**Background**

A maker of factory robots sells through dealers and system integrators. Their customers assemble, test and load small parts at benches where larger robots don't fit. They need a compact six-axis robot arm with a pneumatic gripper, set up in rows close beside one another. The maker has a general machine shop and assembly hall, and regular suppliers of forgings, extrusions, castings, sheet work, plastics, rubber, heat treatment, coatings, electronics and drive parts.

**Goals**

- 1,500 arms a year.
- Reach of 600 mm from the vertical axis to the wrist centre.
- Payload of 3 kg, gripper and part together. The gripper holds oily parts of 1 kg and opens by at least 8 mm.
- Travel of at least ±150° at the base, ±180° in forearm roll, ±110° in wrist bend and ±300° at the tool.
- At least 400°/s on the three main axes and 450°/s on the three wrist axes.
- Repeatability of ±0.03 mm.
- Position still known, without homing, after 12 months unpowered.
- The arm must not sink when power fails.
- A worn cable set can be changed without soldering at the robot.

**Constraints**

- It stands upright on a steel bench, on four M8 bolts in a 150 mm square. Footprint within 220 × 280 mm, sockets included.
- Links no wider than 200 mm, tool tubes apart. Mass at most 32 kg with the gripper.
- Tool face to ISO 9409-1-31.5-4-M5.
- The existing controller cabinet drives six 200 V AC servo motors, 1,100 W in all, and supplies 24 V.
- At least three air lines at up to 6 bar, for 4 mm tube, and eight signal wires run from base to forearm. They and all motor cables stay inside the arm.
- Indoor use on several shifts, inside a guard. IP40.

# The design

**What reach and payload ask of the joints**

The hardest static case is the arm stretched out level. I number the axes J1 to J6 from the base. With the shoulder 100 mm forward of J1, the tool face lies 565 mm from J2, so the payload alone gives 3 × 9.81 × 0.565 = 16.6 N m. With the links I estimate 45 N m at J2, 18 at J3 and 2.4 at J5.

Repeatability decides the gears. At 665 mm from J1, 0.03 mm is 0.0026°. A good planetary gear with one arc minute of play would let the tool wander 0.19 mm. All six joints therefore get 50:1 strain wave gears.

**Where the 600 mm goes**

The reach is 100 mm forward, 250 mm of upper arm and 250 mm of forearm. Two 300 mm links on a shoulder over J1 would reach as far, but the holding torque at J2 would grow to about 45 × 665 / 565 = 53 N m, past the 51 N m rating of its gear.

J2, J3 and J5 are forks: each link turns between two cheeks of the one before. The gear sits in the right cheek and a thin bearing on a hollow stub in the left. A one-sided joint has fewer pieces, but the middle of a cup gear is filled by its input shaft, so the cables would have no way through the axis. The second bearing also shares the sideways load. If J1's peak of 98 N m all passed J2 as a couple over 73 mm, the far bearing would see 1.3 kN, against its 6.1 kN rating.

**Six motors inside 200 mm**

The J2 motor is 118 mm long with brake and encoder. Set on the axis outside its gear, it would end 56 + 8 + 118 = 182 mm from the middle, where 100 is allowed. It lies across the shoulder instead and drives the gear by a toothed belt under the right cover. J3 and J5 repeat this. The links are then at most 178 mm wide over their covers.

J1 could have its motor on the axis below the gear, but that is the cables' way up. The motor stands 59 mm behind it, and a hollow gear leaves the centre free. J4 is hollow for the same reason. J6 needs no cable through it, so its motor drives the gear directly.

**Torque and speed, axis by axis**

Motor torque is before losses; the gear sets the ratings, except at J4.

- J1: 400 W, 1.27 N m × 80 = 102 N m. Gear 39 rated, 98 peak. No gravity load.
- J2: the same motor and ratio, with a high-torque gear: 51 rated, 127 peak, against 45 to hold.
- J3: 150 W, 0.48 × 70 = 34 N m. Gear 25 and 56, against 18.
- J4: 50 W. The input seals would drag too much, so this gear has gap seals, and (0.208 − 0.06) × 50 gives about 7.4 N m. A load centred 50 mm past the flange with the wrist bent asks 3 × 9.81 × 0.115 = 3.4 N m, plus the wrist.
- J5: 50 W, 0.16 × 65 = 10.4 N m. Gear 5.4 and 18. The same load asks 3.4 N m, plus the wrist.
- J6: 50 W, 0.16 × 50 = 8 N m. Gear 5.4 and 16.

At 6,000 rpm, J1 and J2 turn at 6,000 × 6 / 80 = 450°/s. J3 reaches 514, J4 and J5 554, and J6 720.

Every gear output has a crossed roller bearing, and its screws carry the torque by friction. On J2, eight M5 screws of class 10.9 at 8.9 kN each grip 8 × 8.9 × 0.15 × 20 = 214 N m, 1.7 times the peak. A diamond dowel only sets the angle.

**Hollow links that stay in line**

Base, shoulder, upper arm, elbow, forearm and wrist are aluminium A356-T6, gravity die cast on sand cores. Iron is 2.7 times as heavy and would break the mass limit. Pressure die casting needs metal cores that draw straight out, which these closed rooms don't allow. The process asks for 1.5° of draft, main walls of about 5 mm and 1.5 mm of stock on milled faces. The shoulder's cheeks blend into its body with R10 outside and R6 inside the fork, where the torque of J2 enters.

The two seats of a fork are bored in one clamping, in line within 0.02 mm, or 0.035 on the long upper arm.

Flat lids, motor plates and brackets are laser cut, which needs no tool of its own for each outline. The side covers are moulded in ABS. Each is symmetrical about its long axis, so one mould serves left and right and makes 3,000 a year. Gear caps, stubs and the motor adapter are turned, with both centring diameters cut in one chucking. Motors, gears, belts, toothed pulleys for shafts, bearings, sockets, fittings and the gripper are bought.

**Cables through turning joints**

The harness rises through J1, crosses to the left cheeks, and passes the stubs of J2 and J3, a 16.5 mm sleeve in J4 and the stub of J5. It is held on both sides of each joint that it passes, so the free length between takes the twist. Where hoses run in the bundle, and with each length tied at mid-travel, J4 is the tightest: 200° over 310 mm is 645° per metre. The four air hoses are therefore 3 × 2 mm inside the arm, with 4 mm connections at both ends.

Ten plug pairs join the harnesses. Their plugs pass the bores one at a time, so nothing is soldered at the robot. A lithium cell behind its own door in the base keeps the encoders' turn counts.

**The ends of travel**

J1, J2, J3 and J5 have alloy steel pins that meet rubber buffers just past the range, then metal. J2's peak puts 127 / 0.043 = 3 kN on its 8 mm pin. J4 and J6 are limited by the controller. The stops take a stalled drive or a run-in at teaching speed, not a full-speed crash. Those of J1, J2 and J3 need dampers that halt the loaded arm from full speed. Their stroke must come out of the travel, of which J1 has 20° a side to spare.

**Holding an oily part**

A 1 kg part weighs 9.8 N, and moved at 9 m/s² it asks 18.8 N. For a factor of two on oiled rubber the gripper must press with 2 × 18.8 / (2 × 0.2) = 94 N a jaw. One with 12 mm cylinders gives 48 N at 5 bar and holds 2 × 48 × 0.2 = 19 N, which leaves no margin. The bought gripper therefore has 16 mm cylinders. It gives 90 N a jaw at 5 bar and is run at 5.5 bar, where 99 N hold 2 × 99 × 0.2 = 40 N. The pads press 34 mm beside the jaws' middle and put 99 × 0.034 = 3.4 N m on each jaw's guide; the gripper's maker must confirm force and guide there, or the fingers must be shortened. Oily parts must still be moved gently: at full reach J1's top speed asks 7.85² × 0.665 = 41 m/s². The controller must keep them to 9, and the buyer has yet to say whether that is fast enough.

The larger gripper costs some wrist bend. At 110° the corner of its plate, 71 mm below J5 and 71 mm off the tool's axis, stays 71 × (0.940 − 0.342) = 42 mm from the forearm's middle, and the forearm ends at 38.

**Assembly and service**

The J1 gear goes in from above and its motor and belt from below. The shoulder, and later the forearm, is bolted onto its hollow gear. Upper arm, elbow and wrist are each set in a fork, the gear pushed in from the right, and its output bolted through the left opening before the stub closes it. At J4 the belt goes in before the gear, as it can't pass the output screws of J3 afterwards. J6 is built on the bench. Harnesses, plates and covers follow. Motor plates have slots, 1.5 mm each way, to tighten the belts.

**Check against the brief**

- Volume: processes suit 1,500 a year; not costed.
- Reach: met, 600 mm.
- Payload: by calculation J2 is at about 47 of 51 N m when the load is centred 50 mm past the flange. The links' weights in this are estimates, and the J4 brake and the dampers add to them, so it is to be checked with weighed links.
- Gripper: opening met, 10 mm. By calculation it holds 1 kg oily at 9 m/s² with a factor of 40 / 18.8 = 2.1, at 5.5 bar, but that isn't shown until its maker confirms the force at the pads.
- Travel: met at J4, ±200°. Without the gripper, J5 and J6 have ±135° and ±360°. J1 has ±170° before its dampers take their share, and they must be chosen to need no more than 20° a side. With this gripper the wrist bend is about ±112°; that, and its tubes over the tool's full turn, are to be tested.
- Speed: met by calculation, 450°/s at least on the main axes and 554 on the wrist axes.
- Repeatability: to be tested.
- Position memory: about 600 days (2.6 Ah / 0.18 mA), to be tested.
- Power failure: not met at J4. The brakes of J2, J3 and J5 hold 104, 35 and 19 N m, against 45, 18 and 2.4. J4 and J6 have no brake and may turn under an offset load; J6 is to be tested. At J4 the gear's drag holds only about 0.06 × 50 = 3 N m, against 3.4 plus the wrist, so its motor needs a brake like J5's, with room made for its 28 mm at the elbow and where the elbow's back swings past the upper arm.
- Cable change: met, the moving harnesses end in plugs, ring terminals and hoses. The encoders must be zeroed again afterwards.
- Bench and footprint: met, M8 on 150 mm, 180 × 245 mm over the power socket.
- Width and mass: met, 180 mm at the foot, 178 mm over the covers, and 27.6 kg of 32 before the J4 brake and the dampers.
- Tool face: met, four M5 on 31.5 mm, a 20 mm H7 recess and a 5 mm H7 pin hole.
- Controller: met, 200 V and 1,100 W.
- Services: met, four air lines and nine wires, all inside.
- IP40: to be tested.
- Several shifts: not shown; the life of gears, belts and harnesses must be worked out from the customers' cycles.

Two weak spots stay open. The moving harnesses of J3 and J4 run near their twist limit and are wear parts; if a twist test shows too short a life, they need longer free lengths. While J4 is rolled, the controller must shorten J3's range to keep the covers apart, and I must ask the buyer whether the existing one can. I accept that changing the J4 belt means taking off the forearm.

The model that follows still lacks the J4 brake and the dampers. I won't release it until it has both.

design.py (build123d, millimetres) builds the pieces and their assembly, and ends with product, the parts list, where each made piece names the folder of its shop programs. Its other words: bodies: what moves as one, the first standing still; joins: how the copies of a body hold; joints: a tree, each at 0 in the pose drawn; stops: copies that meet at the end of a range; couples: gears, screws, belts and cables; order: each copy with the way it comes from, and how far; show: about six seconds of the product at work; stands: false if it is held, hung or bolted down; mounted: what a wall, door or bench holds; yearly: how many are made in a year; spec: the ratings, loads, sizes and flows of such a product; drives: what moves each axis; tools: tool points with their payload; harnesses: wires and cables with their ends, holds and runs, cut to length; tolerances: datums, sizes and fits that matter, by piece. Part 1 of 5:

FILE: design.py
"""Compact six-axis industrial arm, 600 mm reach, with a pneumatic gripper.

Every link is drawn in its own frame: x across (belts on +x, cables on -x), -y forward, z up.
"""
import math
from collections import defaultdict, namedtuple
from contextlib import contextmanager
from functools import cache

from build123d import *


# Axes
J2_HEIGHT, J2_FORWARD, UPPER_ARM, FOREARM, WRIST_TO_FLANGE = 320, 100, 250, 250, 65
TURN, LEAN, DIP, TOOL_TURN = -32, 44, 35, 24
RANGE = {"J1": (-170, 170), "J2": (-65, 160), "J3": (-225, 51), "J4": (-200, 200), "J5": (-135, 135), "J6": (-360, 360)}  # forward and down count positive
# J3 has this range with the forearm level across; while J4 is rolled, the controller keeps J3 within -217 to 35, short of the covers and the pad.
OVERRUN, J3_ROOM = 0.3, 3.5  # degrees past the range at which a stop pin meets its buffer, and up to which forearm and upper arm stay clear

# Castings, mouldings and sheet
DRAFT = math.tan(math.radians(1.5))
STOCK, WALL, RIM_WALL, SKIN, LEAD_IN = 1.5, 5, 4.5, 2.5, 0.5  # machining stock, cast walls, moulded wall, chamfer of a seat
GASKET, GASKET_GAP, GASKET_WIDTH = 1.5, 1, 3.4  # foam, free and squeezed: 27 to 40% within the moulding's tolerance
SCREW_INSET, BOSS_R, SCALLOP_R, SCALLOP_FLOOR = 5.2, 5, 3.4, 3  # cover screws
LIMITER_R, SPOT_FACE = 2.8, 1.2  # the pads through which they clamp, past the gasket; stock under screw heads on a cored face
THIN_SHEET, SHEET, THICK_SHEET, MOTOR_SHEET = 1.52, 1.9, 3.04, 4.76
SLIP, SEATED = 0.02, 0.006  # off and on a shaft's diameter, for a slip fit and for a small bearing
HUB_FIT, RING_FIT = 0.01, 0.025  # off a keyed seat (the middle of g6), and off the bore for a pressed outer ring (the middle of N6)
UNREAMED = 0.5  # a blind hole is drilled so much deeper than it is reamed

# ISO metric screws
PITCH = {3: 0.5, 4: 0.7, 5: 0.8, 8: 1.25, 16: 1}
CLEARANCE = {3: 3.4, 4: 4.5, 5: 5.5, 8: 9}
HEAD = {3: 5.5, 4: 7, 5: 8.5, 8: 13}  # ISO 4762
KEY = {3: 2.5, 4: 3, 5: 4, 8: 6}
WASHER = {3: (3.2, 7, 0.5), 4: (4.3, 9, 0.8), 5: (5.3, 10, 1), 8: (8.4, 16, 1.6)}  # ISO 7089
LOCK_WASHER, SEAL_WASHER = (4.3, 8, 0.5), (5.1, 7.8, 0.5)  # DIN 6798 A; gasket of an M5 air port
NUT = {4: (7, 3.2), 5: (8, 2.5)}  # ISO 4032, ISO 4035

# Base
FOOT, FOOT_HEIGHT, FOOT_R, FOOT_BOLTS = 180, 19, 12, 150
FOOT_BOLT_LENGTH = 30
BENCH_FACE = FOOT_BOLT_LENGTH - FOOT_HEIGHT - WASHER[8][2]  # the bolts reach this far into the bench, and their tips are the lowest point
FOOT_DOWELS, FOOT_TAIL = 164, (62, 143)  # dowel holes apart; half width and end of the foot under the socket box
PEDESTAL_TOP, NECK_R, NECK_TOP = 177, 65, 198.5
PEDESTAL = [(0, 0, 79), (100, 72, -40), (42, 126, 14), (-42, 126, 14), (-100, 72, -40)]  # arcs (x, y, r) of the plan
PEDESTAL_ROOM, BASE_FLOOR = [(0, 0, 70), (100, 72, -48), (34, 116, 14), (-34, 116, 14), (-100, 72, -48)], 13
J1_SEAT, J1_DECK, J1_LEDGE = 155, 141, 105.5  # heights of the gear's seat, its underside and the motor's ledges
DECK_CONE_R, DECK_ROOT_R = 86, 2.5  # the cone that carries the gear's deck, at the pedestal's top, and its blend into the wall
HATCH, HATCH_Y, HATCH_LAP, HATCH_DEPTH = (90, 170), 32, 9, 4  # opening in the bottom
PANEL, PANEL_Y, PANEL_Z, PANEL_LAP = (90, 128), 135.5, 89, 9  # socket plate

# Shoulder and upper arm: widths from the middle
LINK_X, FORK_X, FLOOR_X, RIM_X, COVER_X = 48.5, 50, 56, 70, 89
J2_LOBE, SHOULDER_LOBE, SHOULDER_WAIST = (-J2_FORWARD, J2_HEIGHT, 55), (11, 262, 49), (74, 37, 40)  # (y, z, r); waist: how far along, half width, radius
SHOULDER_BOTTOM, SHOULDER_FRONT, SHOULDER_HALF, SKIRT_R = 200, -70, 55, 64
CHEEK_ROOT_R, CHEEK_INNER_R = 10, 6  # blends at the cheeks' roots, which carry the torque of J2
SPIGOT_R, NECK_BORE, SHOULDER_FLOOR = 58.5, 120, 9  # the shoulder reaches down into the base's neck
LID, LID_Z, LID_SLOPE, LID_SCREWS = (88, 86), 298, 18, (76, 74)  # over the screws of J1
BARREL_R, ARM_LOBE, J3_LOBE, ARM_WAIST = 54, (5, 114, 43.5), (0, UPPER_ARM, 47), (82, 34, 70)
ARM_NECK, ARM_THROAT = (50, 42, 90), 146
FEED_RIB = 10  # across the inside of the barrel: it feeds the far bearing's wall while the casting freezes
ARM_THROAT_Y = (-23, 7.5)  # before and behind these the throat falls away, for the forearm at the two ends of its range
TICK = (2, 1, 11)  # width, height and length of the cast marks that line up at the zeros of J1, J2 and J3
CLAMP_THREAD, ARM_PLUG_AT, ARM_PLUG = (53.5, 153), (26.5, 36), (8, 12, 1)  # x and z on the upper arm's front; hole, head and height of the plug
SHOULDER_PLUG_AT = (32, 243)  # x and z of a like plug in the shoulder's front
SHOULDER_SCREW_ANGLES, ARM_SCREW_ANGLES, SHOULDER_BEVEL, ARM_BEVEL = (75, 45), (90, 75), 7, 10  # of the covers

# Elbow
ELBOW_HALF, ELBOW_FRONT, ELBOW_BACK, ELBOW_TOP, ELBOW_BOTTOM, ELBOW_BARREL_R = 44, -53, 43, 58, -65, 46.5
ELBOW_CROWN, ELBOW_EAVES, ELBOW_BROW = 27, 51, (7, 47)  # half width of the flat top, height of its sides, run and foot of the front bevel
TOP_PLATE, TOP_PLATE_Y, TOP_PLATE_Z, TOP_SCREWS, LAMP_Y = (47, 48), -17, 56.3, (39, 40), 23
ELBOW_HATCH, BACK, BACK_DEPTH, BACK_BEVEL, BACK_LIP = (-35, 31, -60, 26), (43.5, -64, 40, 14), 30, 11, 8  # opening in the back, and its cover with room for the loop of J4
COLLAR_D, J4_SEAT, COLLAR_FRONT = 90, -62, -76
J4_LEDGE, J4_LEDGES, J4_MOTOR_WAY = -7, [(-50, -23, -70, -19), (18.5, 50, -70, -44)], -96
J4_BELT_ROOM = (42, 18)  # diameter and depth, milled behind the seat of the J4 gear where the belt passes the web of J3
CUP_BRIDGE = 36  # the wall round the J3 gear runs into the back wall over this height

# Forearm: y from the elbow's axis
ROOT_Y, ROOT_HALF, ROOT_WALL, FOREARM_HALF_HEIGHT, TAPER_Y, THROAT_Y, J5_R = -80, 47, 7, 38, -196, -153, 31
SLOT_X, FORK_FLOOR_X, FORK_RIM_X, FORK_COVER_X, FORK_CROWN_X = 38, 45, 60, 72, 76.5
FORK_COVER_Y, FORK_COVER_R, FORK_CROWN_Y, FORK_SCREWS_Y = -94, 28, (-218, -155), (-119, -222)
PAD_FRONT, PAD_BACK, PAD_HALF, PAD_EAVES, PAD_TOP, TROUGH_Z = -119, -94, 42, 49, 63, 33
AIR_X, AIR_Z, USER_SOCKET_Z, PAD_SCREWS_X = (-22.5, -7.5, 7.5, 22.5), 40, 53, 35.5  # a D-sub hood 16.5 thick clears the fittings
THROAT_COVER = (20, -37, 32.5, 1.8)  # how far forward its edges reach, foot, head, wall
PLUG_D, PLUG_DEPTH, PLUG_SQUEEZE, PLUG_BEAD = 48, 4.4, 0.5, (49.4, 1, 20)  # its spigot and two beads, in the hole over the screws of J4

# Wrist: z from J5, the flange below
WRIST_HALF, WRIST_DEPTH, WRIST_TOP, WRIST_BOTTOM, WRIST_NECK_R, WRIST_NECK = 37, 30, 36, -29, 30, -43
CAP, CAP_HEIGHT, CAP_TAPER, CAP_SCREWS = (71.5, 57.5), 34, (4, 9), (26, 24)
DISC_D, DISC_Y, DISC_Z, DISC_THICK, DISC_SCREWS, WRIST_HOLES, STUD = 31, -29, -8, 3, 22, (14, -21), (11, 8)
DISC_SPIGOT = (10, 5)
J6_COLLAR_D, J6_COLLAR_END, J6_BAND = 57, -63.5, (-48, 59)  # the band under the neck: its lower edge and diameter
J6_FLUTES = (12, 0.6, 11, -15)  # four, up from the collar's edge: diameter, depth, length, and the angle of the first
J6_SEAT, J6_RING, ADAPTER_THICK = -37, 10, 7  # the collar's ring reaches 3.6 past its outer step
J6_POCKET, WRIST_FLOOR = (42, 42, 5.6), -13  # milled round the flange of the J6 motor, up to the floor of the cored room
FLANGE_D, FLANGE_CIRCLE, FLANGE_RECESS, FLANGE_PIN, FLANGE_THICK = 40, 31.5, (20, 9), 5, 12  # ISO 9409-1-31.5-4-M5: the recess is clear for 6, down to the screws' heads

# Gripper: z from the flange's face
TOOL_PLATE, TOOL_PLATE_Z, TOOL_BOSS_D = (-32, 68, -27, 27), (-6, -14), 50  # x and y from and to; top and underside
GRIPPER, GRIPPER_BOTTOM, GRIPPER_SCREWS, GRIPPER_GROOVE_Z, SWITCH_LEAD = (0, 68, -36, 27), -44, [(31, -18), (31, 12)], -23, 8
GRIPPER_PORTS, JAW, JAW_Y, JAW_OPEN, JAW_STROKE, JAW_FACE = [(5, -20), (15, -20)], 18, 0, 14, 5, -47
FINGER, FINGER_TIP, FINGER_SCREWS = (48, 6), (10, 16), 9  # length and thickness, length and depth of the tip
FINGER_PAD = (8, 14, 1)
TOOL_SPIGOT_D, TOOL_SPIGOT, TOOL_SINK, GRIPPER_SINK, RACK = FLANGE_RECESS[0] - 0.08, 2.5, 6, 4.5, 42

# Sockets and the battery board: places on the socket plate, seen from behind
DSUB, DSUB_FLANGE, DSUB_BACK = {9: 25, 25: 47}, 0.8, 4.5  # IEC 60807-3: pins, and the distance between the screws
POWER_AT, ENCODERS_AT, USER_AT, EARTH_AT, BOARD_AT = (-15, -35), (0, 7), (17, -9), (-20, -9), (0, 33.5)
AIR_AT = [(x, z) for z in (-26, -42) for x in (13, 27)]
POWER_FLANGE, POWER_SCREWS, POWER_BODY = 36.5, 29.4, (30.2, 10)  # MIL-DTL-26482, shell 20
POWER_SHELL, EARTH_STUD, RING_TERMINAL = (28.6, 16.5), 12, 0.8
BOARD, BOARD_R, BOARD_SCREWS, STANDOFF = (68, 40, 1.6), 4, (60, 32), (4.2, 20)
HOLDER_PEGS = [(23.25, 6, 2.64), (-23.25, -6, 2.64)]  # of the AA holder, Keystone 2460
CELL_WINDOW, DOOR, DOOR_SCREWS = [(20, -13, 3), (27, -7, 3), (27, 8, 3), (16, 21, 5)], (36, -16.5, 24.5), 63  # corners of one side; the door's half width, foot and head
PUSH_IN = 12  # length of the fittings on the forearm
GRIP = (10, 8)  # bore and length of the grommet in J4
BARB, AIR_BORE, STEM, LONG_STEM, PORT, ELBOW_D, SPOUT = (3, 4), 1.8, 6, 8, 4, 8, 8  # M5 fittings for 4 mm tube
SMALL_BARB, SMALL_BORE = 2.4, 1.4  # inside the arm the hoses are 3 x 2, which bear the twist of J4
LAMP = (16, 18, 20)  # thread M16 x 1, bezel, length

Motor = namedtuple("Motor", "watts torque amps frame circle screw screws pilot flange stack brake encoder shaft reach sockets")  # brake in N m; sockets at the side or in the tail
MOTORS = {"J1": Motor(400, 1.27, 2.8, 60, 70, 4, 4, 50, 7, 68, 0, 22, 14, 28, "side"),
          "J2": Motor(400, 1.27, 2.8, 60, 70, 4, 4, 50, 7, 68, 1.3, 22, 14, 28, "tail"),
          "J3": Motor(150, 0.48, 1.4, 40, 46, 4, 2, 30, 5, 70, 0.5, 20, 8, 26, "tail"),
          "J4": Motor(50, 0.16, 0.6, 40, 46, 4, 2, 30, 5, 38, 0, 20, 8, 25, "side"),
          "J5": Motor(50, 0.16, 0.6, 40, 46, 4, 2, 30, 5, 38, 0.3, 20, 8, 20, "tail"),
          "J6": Motor(50, 0.16, 0.6, 40, 46, 4, 2, 30, 5, 38, 0, 20, 8, 20, "tail")}
BRAKE_LENGTH, SOCKETS_APART, MOTOR_PILOT, MOTOR_SCREWS_AT, MOTOR_ROOM = 28, 16, 2.5, 135, 2
MOTOR_GRAMS = {400: (430, 520, 260, 500, 90), 150: (190, 270, 110, 240, 50), 50: (110, 140, 55, 220, 50)}  # case, winding, rotor, brake, encoder

# Every pulley and wave generator on a shaft is keyed; its set screw only keeps it from sliding. Peak torque presses the keys' flanks with 85 MPa at most.
Key = namedtuple("Key", "width length shaft hub chamfer", defaults=(0.2,))  # DIN 6885 A, with the depths of its two keyways
KEYS = {**dict.fromkeys((6, 8), Key(2, 8, 1.2, 1)), 10: Key(3, 10, 1.8, 1.4), 12: Key(4, 16, 2.5, 1.8), 14: Key(5, 16, 3, 2.3, 0.3)}  # by the shaft's diameter

Bearing = namedtuple("Bearing", "number bore outside width")
B684, B688, B6801 = Bearing(684, 4, 9, 4), Bearing(688, 8, 16, 5), Bearing(6801, 12, 21, 5)
B6805, B6808, B6810 = Bearing(6805, 25, 37, 7), Bearing(6808, 40, 52, 7), Bearing(6810, 50, 65, 7)

# The gears have the ratios and torques of their standard sizes; flanges and bearing seats are to the robot maker's order
Hollow = namedtuple("Hollow", "size outside flange circle screw body depth face length bore shaft output out_circle out_screw hub hub_circle grams")
HOLLOW_25 = Hollow(25, 115, 9, 102, 4, 90, 27.5, 21, 55.5, 29, 35, 76, 57, 4, 42, 35.5, (1428, 420, 200))
HOLLOW_17 = Hollow(17, 84, 7, 74, 3, 64, 26, 20, 56.5, 19, 24, 54, 40, 3, 32, 25.5, (680, 200, 120))
Cup = namedtuple("Cup", "size outside flange circle screws screw body reach output disc bolts teeth hub front rear grams")
Bolts = namedtuple("Bolts", "circle count start d length grade washers")  # a ring of screws in a cup gear's output
J2_BOLTS, J3_BOLTS = Bolts(40, 8, 22.5, 5, 16, "10.9", True), Bolts(29, 8, 22.5, 5, 16, "", False)
J5_BOLTS, J6_BOLTS = Bolts(18, 7, -90, 3, 10, "12.9", True), Bolts(14, 7, 90, 3, 8, "12.9", False)
CUP_25 = Cup(25, 92, 8, 83, 12, 4, 74, 36, 58, 20, (J2_BOLTS,), 10, 7, B6801, B688, (720, 380, 230))
CUP_20 = Cup(20, 76, 8, 69, 12, 3, 62, 28, 48, 12, (J3_BOLTS,), 8, 7, B6801, B688, (420, 190, 120))
CUP_14 = Cup(14, 55, 7, 48, 8, 3, 41, 16, 32, 8, (J5_BOLTS, J6_BOLTS), 5.5, 4.5, B688, B684, (135, 52, 38))
CUP_WALL, OUTPUT_SPIGOT, OUTPUT_SPIGOT_LENGTH = 0.6, {CUP_25: 28, CUP_20: 18, CUP_14: 8}, 3
# Screws are class 8.8 unless the parts list names another. At 70% of yield and friction 0.15 the output screws of J1 to J6 grip 200, 215, 110, 81, 36 and 28 N m,
# at least 1.7 times peak or brake torque. Washers keep those of J2 and J5 to 165 and 130 MPa on the casting. A dowel clocks each link on its gear.
Dowel = namedtuple("Dowel", "d length r angle")
DOWELS = {HOLLOW_25: Dowel(5, 10, 28.5, 75), HOLLOW_17: Dowel(3, 8, 20, 75),
          CUP_25: Dowel(5, 10, 21.5, 180), CUP_20: Dowel(5, 10, 18.5, 180), CUP_14: Dowel(3, 8, 13, 180)}
DIAMOND = [(0.42, 0), (0, 0.77), (-0.42, 0), (0, -0.77)]  # section of a dowel's head, in diameters: it takes up 0.04 in its distance from the spigot
DOWEL_GRIP, DOWEL_ROOM = 0.01, 0.5  # a dowel's seat in a casting is reamed so much under size, and keeps the head so far off the end of the gear's hole
SLEEVE_TUBE = {HOLLOW_25: (27.8, 25.5), HOLLOW_17: (18.4, 16.5)}  # outside and bore; the harness fills 0.4 of the smaller one
BELL_D, BELL_THROAT, BELL_FLARE, BELL_SOCKET = 28, 16, 5, (18.25, 4)  # the mouth on the J4 sleeve hides its rim and the pulley's screws from the harness
SLEEVE_CIRCLE, SLEEVE_LENGTH, PULLEY_GRIP = {HOLLOW_25: 39, HOLLOW_17: 27}, {HOLLOW_25: 80, HOLLOW_17: 79}, {HOLLOW_25: 12, HOLLOW_17: 8}
PILOT, RECESS, SPIGOT, CORD = 2, 2.4, 1.2, 1.5  # depth of an output's pilot; a cup gear's recess, its cap's spigot and the O-ring between them

Belt = namedtuple("Belt", "pitch width teeth driver driven")
BELTS = {"J1": Belt(5, 9, 50, 20, 32), "J2": Belt(5, 9, 76, 20, 32), "J3": Belt(3, 9, 128, 30, 42), "J4": Belt(3, 6, 60, 30, 39), "J5": Belt(3, 6, 105, 20, 26)}
Tooth = namedtuple("Tooth", "back land depth groove flare tip")  # HTD: back and land from the pitch line; depth and width of a pulley's groove, how far each flank opens, radius of its tips
TOOTH = {3: Tooth(0.8, 0.38, 1.28, 2, 0.02, 0.3), 5: Tooth(1.15, 0.57, 2.2, 3.2, 0.05, 0.5)}
RIM, HUB, SIDE_PLAY = 1.2, 7.5, 1.3  # a motor pulley's rims, hub and room beside the belt
GEAR_RATIO = 50  # at top speed the size 25 gears take 3750 rpm of their 5600, size 20 4300 of 6500, sizes 17 and 14 4600 and 6000 of 7300 and 8500
RATING = {"J1": (39, 98, 450), "J2": (51, 127, 450), "J3": (25, 56, 514), "J4": (7.2, 21, 555), "J5": (5.4, 18, 555), "J6": (5.4, 16, 720)}  # N m rated and peak, degrees a second
# Through their gears the brakes hold 104, 35 and 19 N m, against 45, 18 and 2.4 with 3 kg at full reach.

# J1, J2, J3 and J5 have a stop pin just past their ranges; J4 and J6 are limited by the controller alone.
# The pin squeezes a solid buffer by what this stands proud, 15 to 30%, and then bears on metal: 2.3 to 2.7 degrees past the range, 1.7 on J1.
# Peak torque puts 3 kN on a large pin and 0.75 on the small one, 100 MPa at most on the edge of a seat. Pins and seats begin to yield at 9.5 and 4.2 kN, the lug of J1 at 15.
# The stops take a stalled drive and a run-in at teaching speed (0.25 J), not a crash at full speed (94 J on J1): the drives brake first, and short the windings if power fails.
Stop = namedtuple("Stop", "d tight seat reach thread buffer high proud")  # tight: the least of r5; thread: for pulling the pin; diameter and height of a buffer
LARGE_STOP, SMALL_STOP = Stop(8, 0.02, 20, 8, 4, 10, 6, 1.5), Stop(5, 0.015, 14, 4.5, 3, 5, 3.5, 1)
BUFFER_GRIP, STOP_PLAY, J1_STOP_WAY, J1_TRACK = 0.3, 0.3, -75, (44, 180)  # the shoulder is cut back to this radius and height for the lug
STOP_BLOCK, STOP_LUG = [(17, -8.2, 2), (20.5, 2, 2)], (6.8, 10, 15.3)  # on the flange of the J1 gear: corners of one end; width, length and top of the lug
STOP_BLOCK_THICK, STOP_BLOCK_FLOOR, STOP_PEG, LUG_BUFFER_Z = 6.5, 2.5, (8, 4.5), 11  # the peg passes the blow to the gear's flange
ZERO_PIN = (3, 3)  # at an axis's zero a two-pin gauge enters a hole in each of its links; on J6 it takes the flange's pin hole

# The three fork joints. web: inner face of the wall that the gear drives; stop_at: radius and angle of the pin;
# toward: where the motor lies; clock: its turn about its shaft; belt_x: middle of the belt; tie: place and direction of the cable's mount
Fork = namedtuple("Fork", "name centre link inner floor rim gear far web stop stop_at toward clock belt_x tie")
J2 = Fork("J2", J2_LOBE[:2], LINK_X, FORK_X, FLOOR_X, RIM_X, CUP_25, B6810, 12, LARGE_STOP, (43, 150), SHOULDER_LOBE[:2], LID_SLOPE, 78, (-47, 281, 140))
J3 = Fork("J3", J3_LOBE[:2], LINK_X, FORK_X, FLOOR_X, RIM_X, CUP_20, B6808, 21, LARGE_STOP, (37, 90), (4, 0), 45, 78, None)
J5 = Fork("J5", (-FOREARM, 0), WRIST_HALF, SLOT_X, FORK_FLOOR_X, FORK_RIM_X, CUP_14, B6805, 25, SMALL_STOP, (24, 0), (-127, -6), 0, 63.5, (-168, 10, 180))
STUB_FLANGE, STUB_WALL, STUB_LAND, CAP_RIM, CAP_BOSS, SLOT_TRAVEL = 3, 3, 2, 2.5, 6, 3  # land: what a flat leaves of the flange, beside the stop pin's boss
END_PLAY, WAVE_FREE = 2, 3.6  # the lengths round a far bearing leave a gap of 1.2 to 2.8, so its wave washer is never loose or flat
WAVE_WASHERS = {53: (4, 0.4, 1), 43: (3, 0.45, 1), 28: (3, 0.18, 4)}  # by outside diameter: waves, thickness of the strip, nested turns
SHIM, SHAFT_PLAY = 0.5, 0.05  # an input shaft is held both ways between the gear's output and the cap, by a shim picked to leave this play
IN_LINE, ARM_IN_LINE = 0.02, 0.035  # the two seats of a fork, and the two of the link in it, are each bored in one clamping, within this circle; the long upper arm's is wider
RECHUCKED = 0.05  # the circle for a seat that is turned in a second chucking
RING_CLEAR = 0.5  # between a bearing's ring and what turns beside it
TIE_SCREW, TIE_HEIGHT = 13, 6  # a tie mount's screw from its saddle, and the saddle's height
BRACKET_WIDTH, BRACKET_FOOT, BRACKET_LEG, BRACKET_SCREW, BRACKET_EYE = 9.5, 16, 16, 12, 10  # a tie bracket, from its bend
ARM_LEDGE, ARM_BRACKET_AT, WRIST_LEDGE, WRIST_BRACKET_AT = (25, 102), (31, 99), (-21.5, 5, 22), (-26.3, 2, 33)  # corners of the ledges that carry them, and their places


# ---------------------------------------------------------------- outlines and drafted bodies
def polar(r, angle):
    return r * math.cos(math.radians(angle)), r * math.sin(math.radians(angle))


def angle_to(a, b):
    return math.degrees(math.atan2(b[1] - a[1], b[0] - a[0]))


def bolt_circle(d, count, start=0):
    return [polar(d / 2, start + 360 * k / count) for k in range(count)]


def four(u, v):
    return [(u, v), (-u, v), (-u, -v), (u, -v)]


def arcs(circles, inset=0):
    """Start, middle and end of each arc of an outline that runs anticlockwise round circles (u, v, r); hollow arcs have a negative r."""
    normals = [math.degrees(math.atan2(b[1] - a[1], b[0] - a[0]) - math.acos((a[2] - b[2]) / math.dist(a[:2], b[:2])))
               for a, b in zip(circles, circles[1:] + circles[:1])]
    found = []
    for (u, v, r), enter, leave in zip(circles, normals[-1:] + normals, normals):
        sweep = (leave - enter) % 360 if r > 0 else -((enter - leave) % 360)
        found.append([Vector(u, v) + Vector(polar(r - inset, enter + sweep * k / 2)) for k in range(3)])
    return found


def outline(circles, inset=0):
    bends = arcs(circles, inset)
    return Wire([edge for a, b in zip(bends, bends[1:] + bends[:1]) for edge in (Edge.make_three_point_arc(*a), Edge.make_line(a[2], b[0]))])


def corners(*points):
    """The circles that round the corners (u, v, r) of an anticlockwise polygon."""
    circles = []
    for before, (u, v, r), after in zip(points[-1:] + points, points, points[1:] + points[:1]):
        a, b = (Vector(before[:2]) - Vector(u, v)).normalized(), (Vector(after[:2]) - Vector(u, v)).normalized()
        centre = Vector(u, v) + (a + b) * (r / abs(a.cross(b).Z))
        circles.append((centre.X, centre.Y, math.copysign(r, b.cross(a).Z)))
    return circles


def oblong(u0, u1, v0, v1, r):
    return corners((u0, v0, r), (u1, v0, r), (u1, v1, r), (u0, v1, r))


def plate(width, length, r):
    return oblong(-width / 2, width / 2, -length / 2, length / 2, r)


def waisted(a, b, waist):
    """Two lobes joined by a hollow arc on each side."""
    along, half, r = waist
    way = (Vector(b[:2]) - Vector(a[:2])).normalized()
    right, left = (Vector(a[:2]) + way * along + Vector(way.Y, -way.X) * side * (half + r) for side in (1, -1))
    return [a, (right.X, right.Y, -r), b, (left.X, left.Y, -r)]


def slab(circles, levels, plane=Plane.XY, low=0, high=0):
    """A loft of one outline through levels (height, inset), its end edges rounded by low and high."""
    body = Solid.make_loft([Pos(0, 0, height) * outline(circles, inset) for height, inset in levels], ruled=True)
    for radius, end in ((low, 0), (high, -1)):
        if radius:
            body = body.fillet(radius, body.faces().sort_by(Axis.Z)[end].edges())
    return plane * body


def prism(circles, start, end, plane=Plane.XY, inset=0, edge=0):
    return slab(circles, [(min(start, end), inset), (max(start, end), inset)], plane, edge, edge)


def drafted(circles, half, edge=0, inset=0):
    """A side outline (y, z) drawn out to both sides, with draft from the parting in the middle."""
    return slab(circles, [(-half, inset), (0, inset - half * DRAFT), (half, inset)], Plane.YZ, edge, edge)


def turned(profile, plane=Plane.XY):
    """A half section (r, z) revolved about the plane's normal."""
    return plane * Solid.revolve(Face(Wire.make_polygon([(r, 0, z) for r, z in profile])), 360, Axis.Z)


def rod(r, start, end, plane=Plane.XY, at=(0, 0)):
    return plane * (Pos(*at, min(start, end)) * Solid.make_cylinder(r, abs(end - start)))


def side(x, y=0, z=0):
    """The plane at x that looks away from the middle; its y is the link's z."""
    return Plane((x, y, z), (0, math.copysign(1, x), 0), (math.copysign(1, x), 0, 0))


def up(z, x=0, y=0):
    return Plane((x, y, z), (1, 0, 0), (0, 0, 1))


def down(z, x=0, y=0):
    return Plane((x, y, z), (-1, 0, 0), (0, 0, -1))


def front(y, x=0, z=0):
    return Plane((x, y, z), (1, 0, 0), (0, -1, 0))


def back(y, x=0, z=0):
    return Plane((x, y, z), (-1, 0, 0), (0, 1, 0))


def swung(plane, angle, at=(0, 0)):
    return Plane(plane.location * Pos(*at) * Rot(0, 0, angle))


def flipped(plane):
    return Plane(plane.origin, plane.x_dir, -plane.z_dir)


def lobe_screws(a, b, angle_a, angle_b):
    """Four cover screws (y, z, way out), a pair on each lobe, at an angle from the line that joins the lobes."""
    line = angle_to(a, b)
    ways = [(a, line + angle_a), (a, line - angle_a), (b, line + angle_b), (b, line - angle_b)]
    return [(y + polar(r - SCREW_INSET, way)[0], z + polar(r - SCREW_INSET, way)[1], way) for (y, z, r), way in ways]


SHOULDER_CHEEK = waisted(J2_LOBE, SHOULDER_LOBE, SHOULDER_WAIST)
SHOULDER_SCREWS = lobe_screws(J2_LOBE, SHOULDER_LOBE, *SHOULDER_SCREW_ANGLES)
ARM_CHEEK = waisted(J3_LOBE, ARM_LOBE, ARM_WAIST)
ARM_SCREWS = lobe_screws(J3_LOBE, ARM_LOBE, *ARM_SCREW_ANGLES)
ARM_TRUNK = waisted(ARM_LOBE, (0, 0, BARREL_R), ARM_NECK)
FORK_CHEEK = [(-FOREARM, 0, J5_R), (TAPER_Y, 36 - FOREARM_HALF_HEIGHT, 36), *oblong(TAPER_Y, FORK_COVER_Y, -FOREARM_HALF_HEIGHT, FOREARM_HALF_HEIGHT, FORK_COVER_R)[1:3],
              (TAPER_Y, FOREARM_HALF_HEIGHT - 36, 36)]
FORK_SCREWS = [(y, s * (min(FOREARM_HALF_HEIGHT, J5_R + (FOREARM_HALF_HEIGHT - J5_R) * (y + FOREARM) / (TAPER_Y + FOREARM)) - SCREW_INSET), s * 90)
               for y in FORK_SCREWS_Y for s in (1, -1)]
WRIST_PLAN = corners(*[(s * x, s * y, r) for s in (1, -1) for x, y, r in
                       ((WRIST_HALF - 1, WRIST_DEPTH - 3, 4), (15, WRIST_DEPTH, 20), (0, WRIST_DEPTH + 0.5, 20), (-15, WRIST_DEPTH, 20), (1 - WRIST_HALF, WRIST_DEPTH - 3, 4))])


# ---------------------------------------------------------------- the links' outer bodies
def level_edges(body, z, test=lambda p: True):
    return [e for e in body.edges() if all(abs((e @ t).Z - z) < 1e-4 for t in (0, 0.5, 1)) and test(e @ 0.5)]


def tick(plane, length=TICK[2]):
    """A ridge along the plane's y, its crest over the plane and its foot well under it."""
    width, height, _ = TICK
    return plane * Solid.extrude(Face(Wire.make_polygon([(0, 0, height), (-1.5 * width, 0, -2 * height), (1.5 * width, 0, -2 * height)])), (0, length, 0))


def tick_groove(start, end, y, z, inward):
    return tick(Plane((start, y, z), Vector(1, 0, 0).cross(Vector(inward)), inward), end - start)


@cache
def base_skin():
    with BuildPart() as skin:
        add(slab(PEDESTAL, [(-STOCK, -(FOOT_HEIGHT + STOCK) * DRAFT), (PEDESTAL_TOP, (PEDESTAL_TOP - FOOT_HEIGHT) * DRAFT)], high=6))
        add(slab(oblong(-FOOT, FOOT, -FOOT, FOOT, FOOT_R), [(-STOCK, 0), (FOOT_HEIGHT, 0)]))
        fillet(level_edges(skin, FOOT_HEIGHT, lambda p: max(abs(p.X), abs(p.Y)) < FOOT - FOOT_R), 5)
        add(turned([(0, PEDESTAL_TOP), (NECK_R + 0.5, PEDESTAL_TOP), (NECK_R - 0.1, NECK_TOP + STOCK), (0, NECK_TOP + STOCK)]))
        fillet(level_edges(skin, PEDESTAL_TOP, lambda p: math.hypot(p.X, p.Y) < NECK_R + 1), 2)
        add(tick(front(-NECK_R, 0, PEDESTAL_TOP - 1), NECK_TOP + STOCK - PEDESTAL_TOP + 1))
        add(slab(plate(9, 5, 2), [(PEDESTAL_TOP - 1, 0), (NECK_TOP + STOCK, 0.6)], up(0, 0, NECK_R)))  # pad for the zero pin hole
        half, (tail, end) = FOOT / 2, FOOT_TAIL
        plan = corners((-half, -half, FOOT_R), (half, -half, FOOT_R), (half, half, FOOT_R), (tail, half, 6), (tail - 3, end, 17), (3 - tail, end, 17), (-tail, half, 6), (-half, half, FOOT_R))
        add(slab(plan, [(-2 * STOCK, 0), (2 * NECK_TOP, 2 * NECK_TOP * DRAFT)]), mode=Mode.INTERSECT)
    return skin.part


LID_PLANE = Plane(Pos(0, 0, LID_Z) * Rot(LID_SLOPE, 0, 0))


def under_lid(y, depth=0):
    return LID_Z + y * math.tan(math.radians(LID_SLOPE)) - depth


@cache
def shoulder_skin():
    foot, lid_end = J1_SEAT + HOLLOW_25.face - PILOT, LID[1] / 2 + 3
    with BuildPart() as skin:
        add(drafted(SHOULDER_CHEEK, RIM_X + STOCK))
        add(drafted(oblong(SHOULDER_FRONT + 1, 0, SHOULDER_BOTTOM + 1.6, J2_HEIGHT - 20, 5), SHOULDER_HALF, edge=3))
        fillet(skin.edges(Select.NEW), CHEEK_ROOT_R)
        add(drafted(corners((0, 270, 5), (lid_end + 10, 270, 5), (lid_end, under_lid(lid_end, -1), 5), (0, under_lid(0, -1), 5)), FORK_X + 4, edge=3))  # seat of the lid
        add(turned([(0, foot - 2.5), (SPIGOT_R, foot - 1), (SPIGOT_R, SHOULDER_BOTTOM), (SKIRT_R, SHOULDER_BOTTOM + 0.4), (SKIRT_R, SHOULDER_BOTTOM + 8),
                    (SKIRT_R - 6, SHOULDER_LOBE[1]), (0, SHOULDER_LOBE[1])]))
        add(tick(front(SHOULDER_FRONT - 0.4, 0, SHOULDER_BOTTOM + 4)))
        add(tick_groove(FORK_X - 2, COVER_X, -J2_FORWARD - J2_LOBE[2] - 0.5, J2_HEIGHT, (0, 1, 0)), mode=Mode.SUBTRACT)
    return skin.part


def arm_swing(half, grow=0):
    """What the upper arm's barrel and neck need, down to the end of their range."""
    return prism([(*J2.centre, BARREL_R + 4.5), (-J2_FORWARD - 12, J2_HEIGHT - 88, 24)], -half, half, Plane.YZ, -grow, edge=CHEEK_INNER_R)


@cache
def shoulder_gap():
    """The room between the cheeks, where the upper arm swings."""
    with BuildPart() as gap:
        add(prism(corners((-175, under_lid(-175), 5), (75, under_lid(75), 5), (75, 395, 5), (-175, 395, 5)), -FORK_X, FORK_X, Plane.YZ))
        add(arm_swing(FORK_X))
    return gap.part


@cache
def upper_arm_skin():
    with BuildPart() as step:
        add(prism(oblong(-90, 90, -90, ARM_LOBE[1], 1), LINK_X, COVER_X, Plane.YZ))
        add(turned([(0, LINK_X - 1), (ARM_LOBE[2] + 0.9, LINK_X - 1), (ARM_LOBE[2] + 0.25, RIM_X + 2), (0, RIM_X + 2)], side(1e-9, *ARM_LOBE[:2])), mode=Mode.SUBTRACT)
    with BuildPart() as skin:
        add(drafted(ARM_CHEEK[:2] + ARM_TRUNK + ARM_CHEEK[2:], RIM_X + STOCK))
        add([step.part, step.part.mirror(Plane.YZ)], mode=Mode.SUBTRACT)
        add([tick_groove(LINK_X - TICK[2], RIM_X, -BARREL_R - 0.7, 0, (0, 1, 0)), tick_groove(FORK_X - 2, COVER_X, 0, UPPER_ARM + J3_LOBE[2] + 0.5, (0, 0, -1))], mode=Mode.SUBTRACT)
    return skin.part


@cache
def upper_arm_gap(grow=0):
    """The room between the cheeks, where the elbow swings."""
    fore, aft = ARM_THROAT_Y
    fall, drop = (run * math.tan(math.radians(slope + J3_ROOM)) for run, slope in ((70 + fore, RANGE["J3"][1]), (75 - aft, -180 - RANGE["J3"][0])))
    throat = corners((-70, ARM_THROAT - fall, 6), (fore, ARM_THROAT, 15), (aft, ARM_THROAT, 8), (75, ARM_THROAT - drop, 6), (75, UPPER_ARM + 70, 6), (-70, UPPER_ARM + 70, 6))
    return prism(throat, -FORK_X - 2 * grow, FORK_X + 2 * grow, Plane.YZ, -grow, edge=4)


def elbow_body(inset=0):
    run, foot = ELBOW_BROW
    nose, tail = ELBOW_FRONT - 1, ELBOW_BACK + 1
    with BuildPart() as body:
        add(drafted(corners((nose, ELBOW_BOTTOM - 20, 7), (tail, ELBOW_BOTTOM - 20, 7), (tail, ELBOW_TOP + 1, 7), (nose + run + 1, ELBOW_TOP + 1, 7), (nose, foot - 1, 7)), ELBOW_HALF + 2, inset=inset))
        roof = [(ELBOW_HALF, ELBOW_BOTTOM, 7), (ELBOW_HALF, ELBOW_EAVES, 7), (ELBOW_CROWN, ELBOW_TOP - 0.7, 30)]
        section = corners((0, ELBOW_BOTTOM - ELBOW_HALF * DRAFT, 20), *roof, (0, ELBOW_TOP, 20), *[(-x, z, r) for x, z, r in roof[::-1]])
        add(prism(section, -70, 70, Plane.XZ, inset), mode=Mode.INTERSECT)
    return body.part


@cache
def elbow_skin():
    with BuildPart() as barrel:
        add(turned([(0, -LINK_X), (ELBOW_BARREL_R, -LINK_X), (ELBOW_BARREL_R + LINK_X * DRAFT, 0), (ELBOW_BARREL_R, LINK_X), (0, LINK_X)], Plane.YZ))
        add(drafted(oblong(-70, ELBOW_BACK + 1.2, -70, 70, 1), LINK_X + 1), mode=Mode.INTERSECT)
    with BuildPart() as skin:
        add([elbow_body(), barrel.part])
        add(tick_groove(ELBOW_HALF + 0.5, RIM_X, 0, ELBOW_BARREL_R, (0, 0, -1)), mode=Mode.SUBTRACT)
    return skin.part


def pad_arch():
    eaves = [(PAD_HALF, FOREARM_HALF_HEIGHT - 20, 6), (PAD_HALF, PAD_EAVES, 6), (23, PAD_TOP - 2, 25)]
    return corners(*eaves, (0, PAD_TOP + 0.5, 60), *[(-x, z, r) for x, z, r in eaves[::-1]])


def forearm_side():
    return FORK_CHEEK[:2] + oblong(TAPER_Y, ROOT_Y + 1, -FOREARM_HALF_HEIGHT, FOREARM_HALF_HEIGHT, 9)[1:3] + FORK_CHEEK[4:]


def forearm_plan():
    """The root is narrow enough to fold between the upper arm's cheeks."""
    flank = [(LINK_X, -300, 6), (LINK_X, ROOT_Y - 2, 6), (ROOT_HALF - 7, ROOT_Y + 6, 6)]
    return corners(*flank, *[(-x, y, r) for x, y, r in flank[::-1]])


@cache
def forearm_skin():
    with BuildPart() as pad:
        add(prism(pad_arch(), -PAD_BACK - 8, 8 - PAD_FRONT, Plane.XZ))
        add(drafted(corners((PAD_FRONT - 0.8, 20, 1), (PAD_BACK + 6, 20, 1), (PAD_BACK, PAD_TOP + 1, 5), (PAD_FRONT - 0.8, PAD_TOP + 1, 1)), PAD_HALF + 1), mode=Mode.INTERSECT)
    with BuildPart() as skin:
        add(drafted(forearm_side(), FORK_RIM_X + STOCK))
        add(prism(forearm_plan(), -50, 50), mode=Mode.INTERSECT)
        add([drafted(FORK_CHEEK, FORK_RIM_X + STOCK), pad.part])
    return skin.part


def forearm_slot():
    return oblong(-SLOT_X, SLOT_X, -FOREARM - J5_R - SLOT_X - 5, THROAT_Y, SLOT_X - 1)


@cache
def forearm_gap():
    """The slot for the wrist, and the trough between it and the fittings."""
    out, bank = FOREARM_HALF_HEIGHT + 14, PAD_HALF - 3
    with BuildPart() as gap:
        add(prism(forearm_slot(), -out, out))
        add(prism(corners((-bank, TROUGH_Z, 12), (bank, TROUGH_Z, 12), (bank + 24, out - 3, 2), (-bank - 24, out - 3, 2)), -PAD_FRONT + 1, FOREARM, Plane.XZ))
    return gap.part


@cache
def wrist_skin():
    with BuildPart() as skin:
        add(prism(WRIST_PLAN, WRIST_BOTTOM - 5, WRIST_TOP + 5))
        add(drafted(corners((-32, WRIST_BOTTOM, 12), (32, WRIST_BOTTOM, 12), (32, WRIST_TOP + 1, 1), (-32, WRIST_TOP + 1, 1)), WRIST_HALF), mode=Mode.INTERSECT)
        add(turned([(0, -WRIST_HALF), (WRIST_DEPTH - 1.5, -WRIST_HALF), (WRIST_DEPTH - 0.6, 0), (WRIST_DEPTH - 1.5, WRIST_HALF), (0, WRIST_HALF)], Plane.YZ))
        add(turned([(0, WRIST_NECK - 2), (WRIST_NECK_R, WRIST_NECK - 1), (WRIST_NECK_R, -10), (0, -10)]))
    return skin.part


# ---------------------------------------------------------------- moulded covers: rim on z = 0, crown above
Shell = namedtuple("Shell", "body screws rim flare blend", defaults=(6, 1))  # body(inset) is the outside, or with the wall as inset the room inside


def scallop(x, y, way, flare, grow, floor):
    return Pos(x, y) * Rot(0, 0, way) * slab([(0, 0, SCALLOP_R + grow), (20, 0, SCALLOP_R + grow + flare)], [(floor, 0), (floor + 50, -1.8)])


def shell_outside(shell):
    with BuildPart() as outside:
        add(shell.body(0))
        add([scallop(*screw, shell.flare, 0, SCALLOP_FLOOR) for screw in shell.screws], mode=Mode.SUBTRACT)
        add([rod(LIMITER_R, -GASKET_GAP, 0, at=screw[:2]) for screw in shell.screws])
    return outside.part


def shell_inside(shell):
    """What the mould's core forms: the room and the screw holes."""
    with BuildPart() as inside:
        add(shell.body(SKIN))
        add([scallop(*screw, shell.flare, SKIN - 0.7, -2) for screw in shell.screws], mode=Mode.SUBTRACT)
        fillet(inside.edges(Select.NEW), shell.blend)
        add([turned([(0, -1), (1.8, -1), (1.7, SCALLOP_FLOOR), (0, SCALLOP_FLOOR)], up(0, x, y)) for x, y, _ in shell.screws])
    return inside.part


def moulded(shell):
    with BuildPart() as cover:
        add(shell_outside(shell))
        add(shell_inside(shell), mode=Mode.SUBTRACT)
    return cover.part


def bevelled(circles, bevel, inset, height=COVER_X - RIM_X - GASKET_GAP, lip=4):
    slope = bevel / (height - lip)
    return slab(circles, [(-bool(inset), inset), (lip - inset * slope / 2, inset + 0.15), (height - inset, bevel + inset * (math.hypot(1, slope) - slope))], high=1 if inset else 2.5)


def lobed_cover(a, b, waist, screw_angles, bevel):
    lobes = (0, 0, a[2]), (math.dist(a[:2], b[:2]), 0, b[2])
    rim = waisted(*lobes, waist)
    return Shell(lambda inset: bevelled(rim, bevel, inset), lobe_screws(*lobes, *screw_angles), rim)


def from_j5(places):
    return [(y + FOREARM, *rest) for y, *rest in places]


def fork_cover_body(inset):
    low, high, wall = FORK_COVER_X - FORK_RIM_X - GASKET_GAP, FORK_CROWN_X - FORK_RIM_X - GASKET_GAP, 9
    start, peak = FORK_CROWN_Y
    crown = corners((-300, -9, 3), (-80, -9, 3), (-80, low - 3, 3), (peak, high + 1.6, 380), (start, low, 40), (-300, low, 3))
    with BuildPart() as body:
        add(slab(from_j5(FORK_CHEEK), [(-bool(inset), inset), (wall - 0.4 * inset, inset + 0.8), (wall + 10 - 0.4 * inset, inset + 12)]))
        add(prism(from_j5(crown), -50, 50, Plane.XZ, inset), mode=Mode.INTERSECT)
    return body.part


CAP_FOOT, CAP_HEAD = plate(*CAP, 7), plate(CAP[0] - 2 * CAP_TAPER[0], CAP[1] - 2 * CAP_TAPER[1], 6)
BACK_RIM = oblong(-BACK[0], *BACK)


def wrist_cap_body(inset):
    body = Solid.make_loft([Pos(0, 0, -bool(inset) / 2) * outline(CAP_FOOT, inset), Pos(0, 0, CAP_HEIGHT - GASKET_GAP - inset) * outline(CAP_HEAD, 0.85 * inset)], ruled=True)
    return body.fillet(4 - inset, body.faces().sort_by(Axis.Z)[-1].edges())


def elbow_cover_body(inset):
    return bevelled(BACK_RIM, BACK_BEVEL, inset, BACK_DEPTH - GASKET_GAP, BACK_LIP)


SHOULDER_COVER = lobed_cover(J2_LOBE, SHOULDER_LOBE, SHOULDER_WAIST, SHOULDER_SCREW_ANGLES, SHOULDER_BEVEL)
ARM_COVER = lobed_cover(J3_LOBE, ARM_LOBE, ARM_WAIST, ARM_SCREW_ANGLES, ARM_BEVEL)
FORK_COVER = Shell(fork_cover_body, from_j5(FORK_SCREWS), from_j5(FORK_CHEEK), 8, 0.8)
WRIST_COVER = Shell(wrist_cap_body, [(x, y, math.copysign(90 - math.copysign(42, x), y)) for x, y in four(*CAP_SCREWS)], CAP_FOOT, 15)
ELBOW_COVER = Shell(elbow_cover_body, [(24, BACK[2] - SCREW_INSET, 90), (-24, BACK[2] - SCREW_INSET, 90), (SCREW_INSET - BACK[0], -46, 180), (BACK[0] - SCREW_INSET, -46, 0)], BACK_RIM)


# ---------------------------------------------------------------- machined features
# Each stands on a plane whose normal points at the spindle; places are (x, y) on that plane.
Facing = namedtuple("Facing", "what plane width length")  # all that stands above the plane
Pocket = namedtuple("Pocket", "what plane shape height band", defaults=(0,))  # the plane is its floor; band: how far in from the wall the metal reaches
Boss = namedtuple("Boss", "what plane shape height spread")  # the plane is the floor round it; spread: how far out the metal reaches
Bore = namedtuple("Bore", "what plane d depth cored fit", defaults=(0, False))  # fit: H7, with a lead-in
Groove = namedtuple("Groove", "what plane r start end width depth")
Teeth = namedtuple("Teeth", "what plane r count tooth length")
Holes = namedtuple("Holes", "what plane kind places d depth through", defaults=(False,))  # kind: drill, tap, ream or sink

def hole_profile(holes):
    r, depth, point = holes.d / 2, holes.depth, math.tan(math.radians(31))
    if holes.through or holes.kind == "sink":
        return [(0, 0), (r, 0), (r, -depth), (0, -depth)]
    if holes.kind == "drill":
        return [(0, 0), (r, 0), (r, -depth), (0, -depth - r * point)]
    core, below = (r - PITCH[holes.d] / 2, 3 * PITCH[holes.d]) if holes.kind == "tap" else (r - 0.1, UNREAMED)
    return [(0, 0), (r, 0), (r, -depth), (core, -depth), (core, -depth - below), (0, -depth - below - core * point)]


def tooth_gap(teeth):
    """The circles of one groove on +x: its root, a rounded tip, two corners in the air, and the other tip."""
    r, tooth = teeth.r, teeth.tooth
    across = tooth.groove / 2 + tooth.flare + tooth.tip
    along = math.sqrt((r - 0.9 * tooth.tip) ** 2 - across ** 2)
    right = [(along, -across, -tooth.tip), (along + 2.5 * tooth.tip, -across - tooth.tip / 2, tooth.tip)]
    return [(r - tooth.depth + tooth.groove / 2, 0, tooth.groove / 2), *right, *[(u, -v, radius) for u, v, radius in right[::-1]]]


def removed(cut):
    """The metal that a feature takes away."""
    if isinstance(cut, Holes):
        return [turned(hole_profile(cut), swung(cut.plane, 0, at)) for at in cut.places]
    if isinstance(cut, Bore):
        r, lead = cut.d / 2, LEAD_IN * cut.fit
        return [turned([(0, 0), *[(r + lead, 0)] * cut.fit, (r, -lead), (r, -cut.depth), (0, -cut.depth)], cut.plane)]
    if isinstance(cut, Teeth):
        return [prism(tooth_gap(cut), 0, -cut.length, swung(cut.plane, 360 * k / cut.count)) for k in range(cut.count)]
    if isinstance(cut, Boss):
        r = cut.shape[0][2]
        return [turned([(r, 0), (r + cut.spread, 0), (r + cut.spread, cut.height), (r, cut.height)], cut.plane)]
    if isinstance(cut, Groove):
        with BuildSketch() as slot:
            SlotArc(Edge.make_circle(cut.r, start_angle=cut.start, end_angle=cut.end), cut.width)
        return [cut.plane * Solid.extrude(slot.face(), (0, 0, -cut.depth))]
    shape, height = (cut.shape, cut.height) if isinstance(cut, Pocket) else (plate(cut.width, cut.length, 1), 6)
    return [prism(shape, 0, height, cut.plane)]


def machined(blank, cuts):
    with BuildPart() as piece:
        add(blank)
        for cut in cuts:
            add(removed(cut), mode=Mode.SUBTRACT)
    return piece.part


def cast(skin, cores):
    with BuildPart() as casting:
        add(skin)
        for core in cores:
            add(core, mode=Mode.SUBTRACT)
    return casting.part


def grown(circles, by):
    return [(u, v, r + by) for u, v, r in circles]


def pattern(width, length):
    return four(width / 2, length / 2)


def key_shape(key):
    return [(0, s * (key.length - key.width) / 2, key.width / 2) for s in (-1, 1)]


def keyway(d, z):
    """In the +x side of a shaft along z."""
    return Pocket("keyway", side(d / 2 - KEYS[d].shaft, 0, z), key_shape(KEYS[d]), KEYS[d].shaft)


def dowel_hole(gear, face, depth, through=True):
    dowel = DOWELS[gear]
    return Holes("output dowel", face, "ream", [polar(dowel.r, dowel.angle)], dowel.d, depth, through)


def dowel_seat(gear, face):
    """Blind, in the link that sits on a hollow gear; face looks at the gear."""
    dowel = DOWELS[gear]
    return Holes("output dowel", face, "ream", [polar(dowel.r, 180 - dowel.angle)], dowel.d - DOWEL_GRIP, dowel.length / 2 + DOWEL_ROOM)


def zero_hole(plane):
    return Holes("zero pin hole", plane, "ream", [(0, 0)], *ZERO_PIN)


# The bare face under each casting's earth screw, its x the way that the wire leaves, and the terminal for the user's earth lead
EARTH_SINK = 1.1
EARTH_POINTS = {"base": swung(down(J1_DECK, *polar(52, -45)), 120),
                "shoulder": swung(side(EARTH_SINK - FLOOR_X - STOCK, -48, 318), -150),
                "upper arm": swung(side(EARTH_SINK - FLOOR_X - STOCK, 25, 146), -90),
                "elbow": swung(back(ELBOW_BACK, 8, 31.5), -10),
                "forearm": swung(side(EARTH_SINK - FORK_FLOOR_X - STOCK, -196, -20), 180),
                "wrist": swung(up(WRIST_TOP, 27.6), 180)}
EARTH_TERMINAL = back(FOOT_TAIL[1] - 0.5 - EARTH_SINK, 30, FOOT_HEIGHT / 2)


def earth_cuts(face, depth, sink=0, through=True):
    return [*[Holes("earth screw seat", face.offset(sink), "sink", [(0, 0)], 10, sink)] * bool(sink), Holes("earth screw", face, "tap", [(0, 0)], 4, depth, through)]


# ---------------------------------------------------------------- belt drives
def pitch_r(belt, teeth):
    return teeth * belt.pitch / (2 * math.pi)


def centres(belt):
    """The distance between the pulleys at which the belt is taut."""
    r1, r2 = pitch_r(belt, belt.driver), pitch_r(belt, belt.driven)
    apart = belt.teeth * belt.pitch / 2
    for _ in range(20):
        lean = math.asin((r1 - r2) / apart)
        apart = (belt.teeth * belt.pitch - r1 * (math.pi + 2 * lean) - r2 * (math.pi - 2 * lean)) / (2 * math.cos(lean))
    return apart


def motor_way(fork):
    return angle_to(fork.centre, fork.toward)


def motor_place(fork):
    y, z = polar(centres(BELTS[fork.name]), motor_way(fork))
    return fork.centre[0] + y, fork.centre[1] + z


J1_MOTOR_Y, J4_MOTOR = centres(BELTS["J1"]), polar(centres(BELTS["J4"]), J4_MOTOR_WAY)
# Motor plates, seen from the pulley with the motor's shaft at the origin: outline, slots, and the way that the slots run
MOTOR_PLATES = {"J1": (plate(86, 66, 6), pattern(74, 26), 90),
                "J2": ([arc for boss in (-90, 0) for arc in ((0, 0, 42.5), (*polar(37, boss - 19), 6), (*polar(44.5, boss), -7), (*polar(37, boss + 19), 6))],
                       [(35.5, -10.5), (10.5, -35.5), (-36, 0), (0, 36)], motor_way(J2) - J2.clock),
                "J3": ([(8, 0, 27), (4, 8, 26), (-22, -1, 12), (0, -8, 27)], [(5, 27), (5, -27), (-27, 0)], motor_way(J3) - J3.clock),
                "J4": (corners((-30, -19.5, 5), (34, -19.5, 5), (34, -7, 3), (22.5, -3, 3), (22.5, 22, 14), (-30, 22, 4)), [(-25, -13), (-25, 12), (28, -13)], J4_MOTOR_WAY),
                "J5": (corners((-36, -21, 5), (22.5, -21, 8), (22.5, 22, 5), (-6, 34, 6), (-36, 34, 5)), [(-29, -15.5), (-29, 18), (-14, 28)], motor_way(J5))}


# ---------------------------------------------------------------- what the three fork joints share
def stub_sizes(fork):
    """Pilot, bolt circle, flange and screw of a hollow stub."""
    screw = 4 if fork.far.bore > 30 else 3
    pilot = fork.far.bore + screw
    return pilot, pilot + 3 * screw - 2, pilot + 7 * screw - 8, screw


def stub_plane(fork):
    """The floor of the left cheek, its x toward the stop pin."""
    return swung(side(-fork.floor, *fork.centre), 180 - fork.stop_at[1])


def stub_flat(fork):
    """How far the flat of a stub's flange lies from the axis, and half its length."""
    pilot, _, flange, _ = stub_sizes(fork)
    return pilot / 2 + STUB_LAND, math.sqrt((flange / 2) ** 2 - (pilot / 2 + STUB_LAND) ** 2)


def output_circle(bolts):
    return bolt_circle(bolts.circle, bolts.count, bolts.start)


TIE_MOUNT = oblong(-4.5, 4.5, -5, TIE_SCREW + 4, 3)


def tie_plane(fork):
    y, z, way = fork.tie
    return swung(side(-fork.floor, y, z), 180 - way)


ARM_BRACKET_SEAT, WRIST_BRACKET_SEAT = side(-FLOOR_X, *ARM_BRACKET_AT), Plane(WRIST_BRACKET_AT)  # under the bend, y along the foot


def bracket_cuts(seat, height, r):
    """A tie bracket's foot lies along the wall of its seat, which keeps it from swivelling."""
    half = BRACKET_WIDTH / 2 + 0.2
    return [Pocket("tie bracket seat", seat, oblong(-half, half + 1.5 * r, -r, BRACKET_FOOT + r, r), height),
            Holes("tie bracket screw", seat, "tap", [(0, BRACKET_SCREW)], 3, 7)]


def cheek_cores(fork, cheek, screws):
    """The pockets under the two covers, and the cored holes for gear and stub."""
    with BuildPart() as pocket:
        add(slab(cheek, [(fork.floor + STOCK, RIM_WALL + 0.3), (fork.rim + 14, RIM_WALL - 0.3)], Plane.YZ, low=2))
        add([prism([(0, 0, BOSS_R), (8, 0, BOSS_R + 4)], fork.inner, fork.rim + 20, swung(Plane.YZ, way, (y, z))) for y, z, way in screws], mode=Mode.SUBTRACT)
    motor = MOTORS[fork.name].frame + 2 * MOTOR_ROOM
    radius, way = fork.stop_at
    top = fork.inner + fork.stop.seat
    stop_boss = prism([(radius, 0, fork.stop.d + 2), (radius + 6, 0, fork.stop.d + 3)], -fork.inner, -top - STOCK * (top == fork.rim), swung(Plane.YZ, way, fork.centre))
    return [pocket.part, pocket.part.mirror(Plane.YZ) - stop_boss,
            rod(fork.gear.body / 2 - STOCK, fork.inner - 1, fork.rim, Plane.YZ, fork.centre),
            rod(stub_sizes(fork)[0] / 2 - STOCK, -fork.rim, 1 - fork.inner, Plane.YZ, fork.centre),
            prism(plate(motor, motor, 6), -20, 8, swung(side(fork.floor, *motor_place(fork)), fork.clock))]


def cheek_cuts(fork, cheek, screws):
    """Rims, seats and threads in the two cheeks of a fork."""
    gear, (pilot, circle, flange, screw), floor, deep = fork.gear, stub_sizes(fork), fork.floor - fork.inner, fork.rim - fork.floor
    box = outline(cheek).bounding_box()
    right, left, motor = side(fork.floor, *fork.centre), stub_plane(fork), swung(side(fork.floor, *motor_place(fork)), fork.clock)
    shape, slots, _ = MOTOR_PLATES[fork.name]
    cuts, boss, (land, half) = [], fork.stop.seat - floor, stub_flat(fork)
    for s in (1, -1):
        cuts += [Facing("rim", side(s * fork.rim, box.center().X, box.center().Y), box.size.X + 6, box.size.Y + 6),
                 Holes("cover screws", side(s * fork.rim), "tap", [(s * y, z) for y, z, _ in screws], 3, 8)]
    if fork.tie:
        cuts += [Pocket("tie mount seat", tie_plane(fork), grown(TIE_MOUNT, 0.2), STOCK),  # it keeps the mount from swivelling
                 Holes("tie mount screw", tie_plane(fork), "tap", [(0, TIE_SCREW)], 3, floor, True)]
    return cuts + [
        Bore("gear flange recess", right.offset(deep), gear.outside + 1, deep, gear.body - 4),
        Bore("gear seat", right, gear.body, floor, gear.body - 4, True),
        Holes("gear screws", right, "tap", bolt_circle(gear.circle, gear.screws), gear.screw, floor, True),
        Pocket("motor plate seat", motor, grown(shape, SLOT_TRAVEL / 2), deep, 18),
        Holes("motor plate screws", motor, "tap", slots, 4, 9),
        Pocket("stub flange recess", left, grown([(0, 0, flange / 2), (land - 3.5, -half, 3.5), (land - 3.5, half, 3.5)], 0.5), STOCK, (flange - pilot) / 2 + 3),
        Bore("stub seat", left, pilot, floor, pilot - 4, True),
        Holes("stub screws", left, "tap", bolt_circle(circle, 4, 45), screw, floor, True),
        Holes("stop pin", left.offset(boss), "ream", [(fork.stop_at[0], 0)], fork.stop.d, fork.stop.seat, True)]


def stop_cuts(fork):
    """The groove in which the stop pin runs, and at each end a pocket that shuts a buffer in."""
    stop, (low, high), (radius, pin) = fork.stop, RANGE[fork.name], fork.stop_at
    pin, depth = 180 - pin - 90 * (fork is J5), stop.reach - (fork.inner - fork.link) + 0.5
    end, pocket = (OVERRUN + 2 * math.degrees(math.asin(chord / 2 / radius)) for chord in (stop.proud - STOP_PLAY, (stop.d + stop.buffer + BUFFER_GRIP) / 2))
    return [Groove("stop groove", side(-fork.link), radius, pin + low - end, pin + high + end, stop.d + 2 * STOP_PLAY, depth),
            Holes("buffer pockets", side(-fork.link), "sink", [polar(radius, pin + low - pocket), polar(radius, pin + high + pocket)], stop.buffer, depth)]


def barrel_cuts(fork):
    """Seat, pilot, dowel and screw holes for the gear's output, seat of the far bearing and the stop's groove, in the link that a fork carries."""
    gear, far, face, bolts = fork.gear, fork.far, fork.floor - fork.gear.reach, fork.gear.bolts[0]
    return [Bore("output seat", side(face + PILOT), gear.output + 1, PILOT),
            Bore("spigot seat", side(face), OUTPUT_SPIGOT[gear], face - fork.web + 1, 0, True),
            Bore("far bearing seat", side(-fork.link), far.outside - RING_FIT, far.width, far.bore, True),
            Bore("relief for its inner ring", side(-fork.link).offset(-far.width), far.outside - 4, RING_CLEAR, far.bore),
            *stop_cuts(fork),
            Bore("screw seat", side(-1).offset(-fork.web), bolts.circle + WASHER[bolts.d][1] + 0.5, 1),
            Holes("output screws", side(face), "drill", output_circle(bolts), CLEARANCE[bolts.d], face - fork.web, True),
            dowel_hole(gear, side(face), face - fork.web + 1)]


def barrel_cores(fork, pocket_r):
    """The pocket that the gear reaches into, and the cored hole for the far bearing."""
    floor = fork.floor - fork.gear.reach + PILOT
    return [turned([(0, floor), (pocket_r - 2, floor), (pocket_r, floor + 1), (pocket_r + 0.5, fork.link + 14), (0, fork.link + 14)], Plane.YZ),
            rod(fork.far.bore / 2 + 1, -fork.link - 14, 18 - fork.link, Plane.YZ)]


# ---------------------------------------------------------------- the six castings
HATCH_SCREWS = [(s * (HATCH[0] + HATCH_LAP) / 2, y) for s in (1, -1) for y in (-66, 0, 66)]
PANEL_SCREWS = [(s * (PANEL[0] - PANEL_LAP) / 2, z) for s in (1, -1) for z in (-57, 0, 57)]
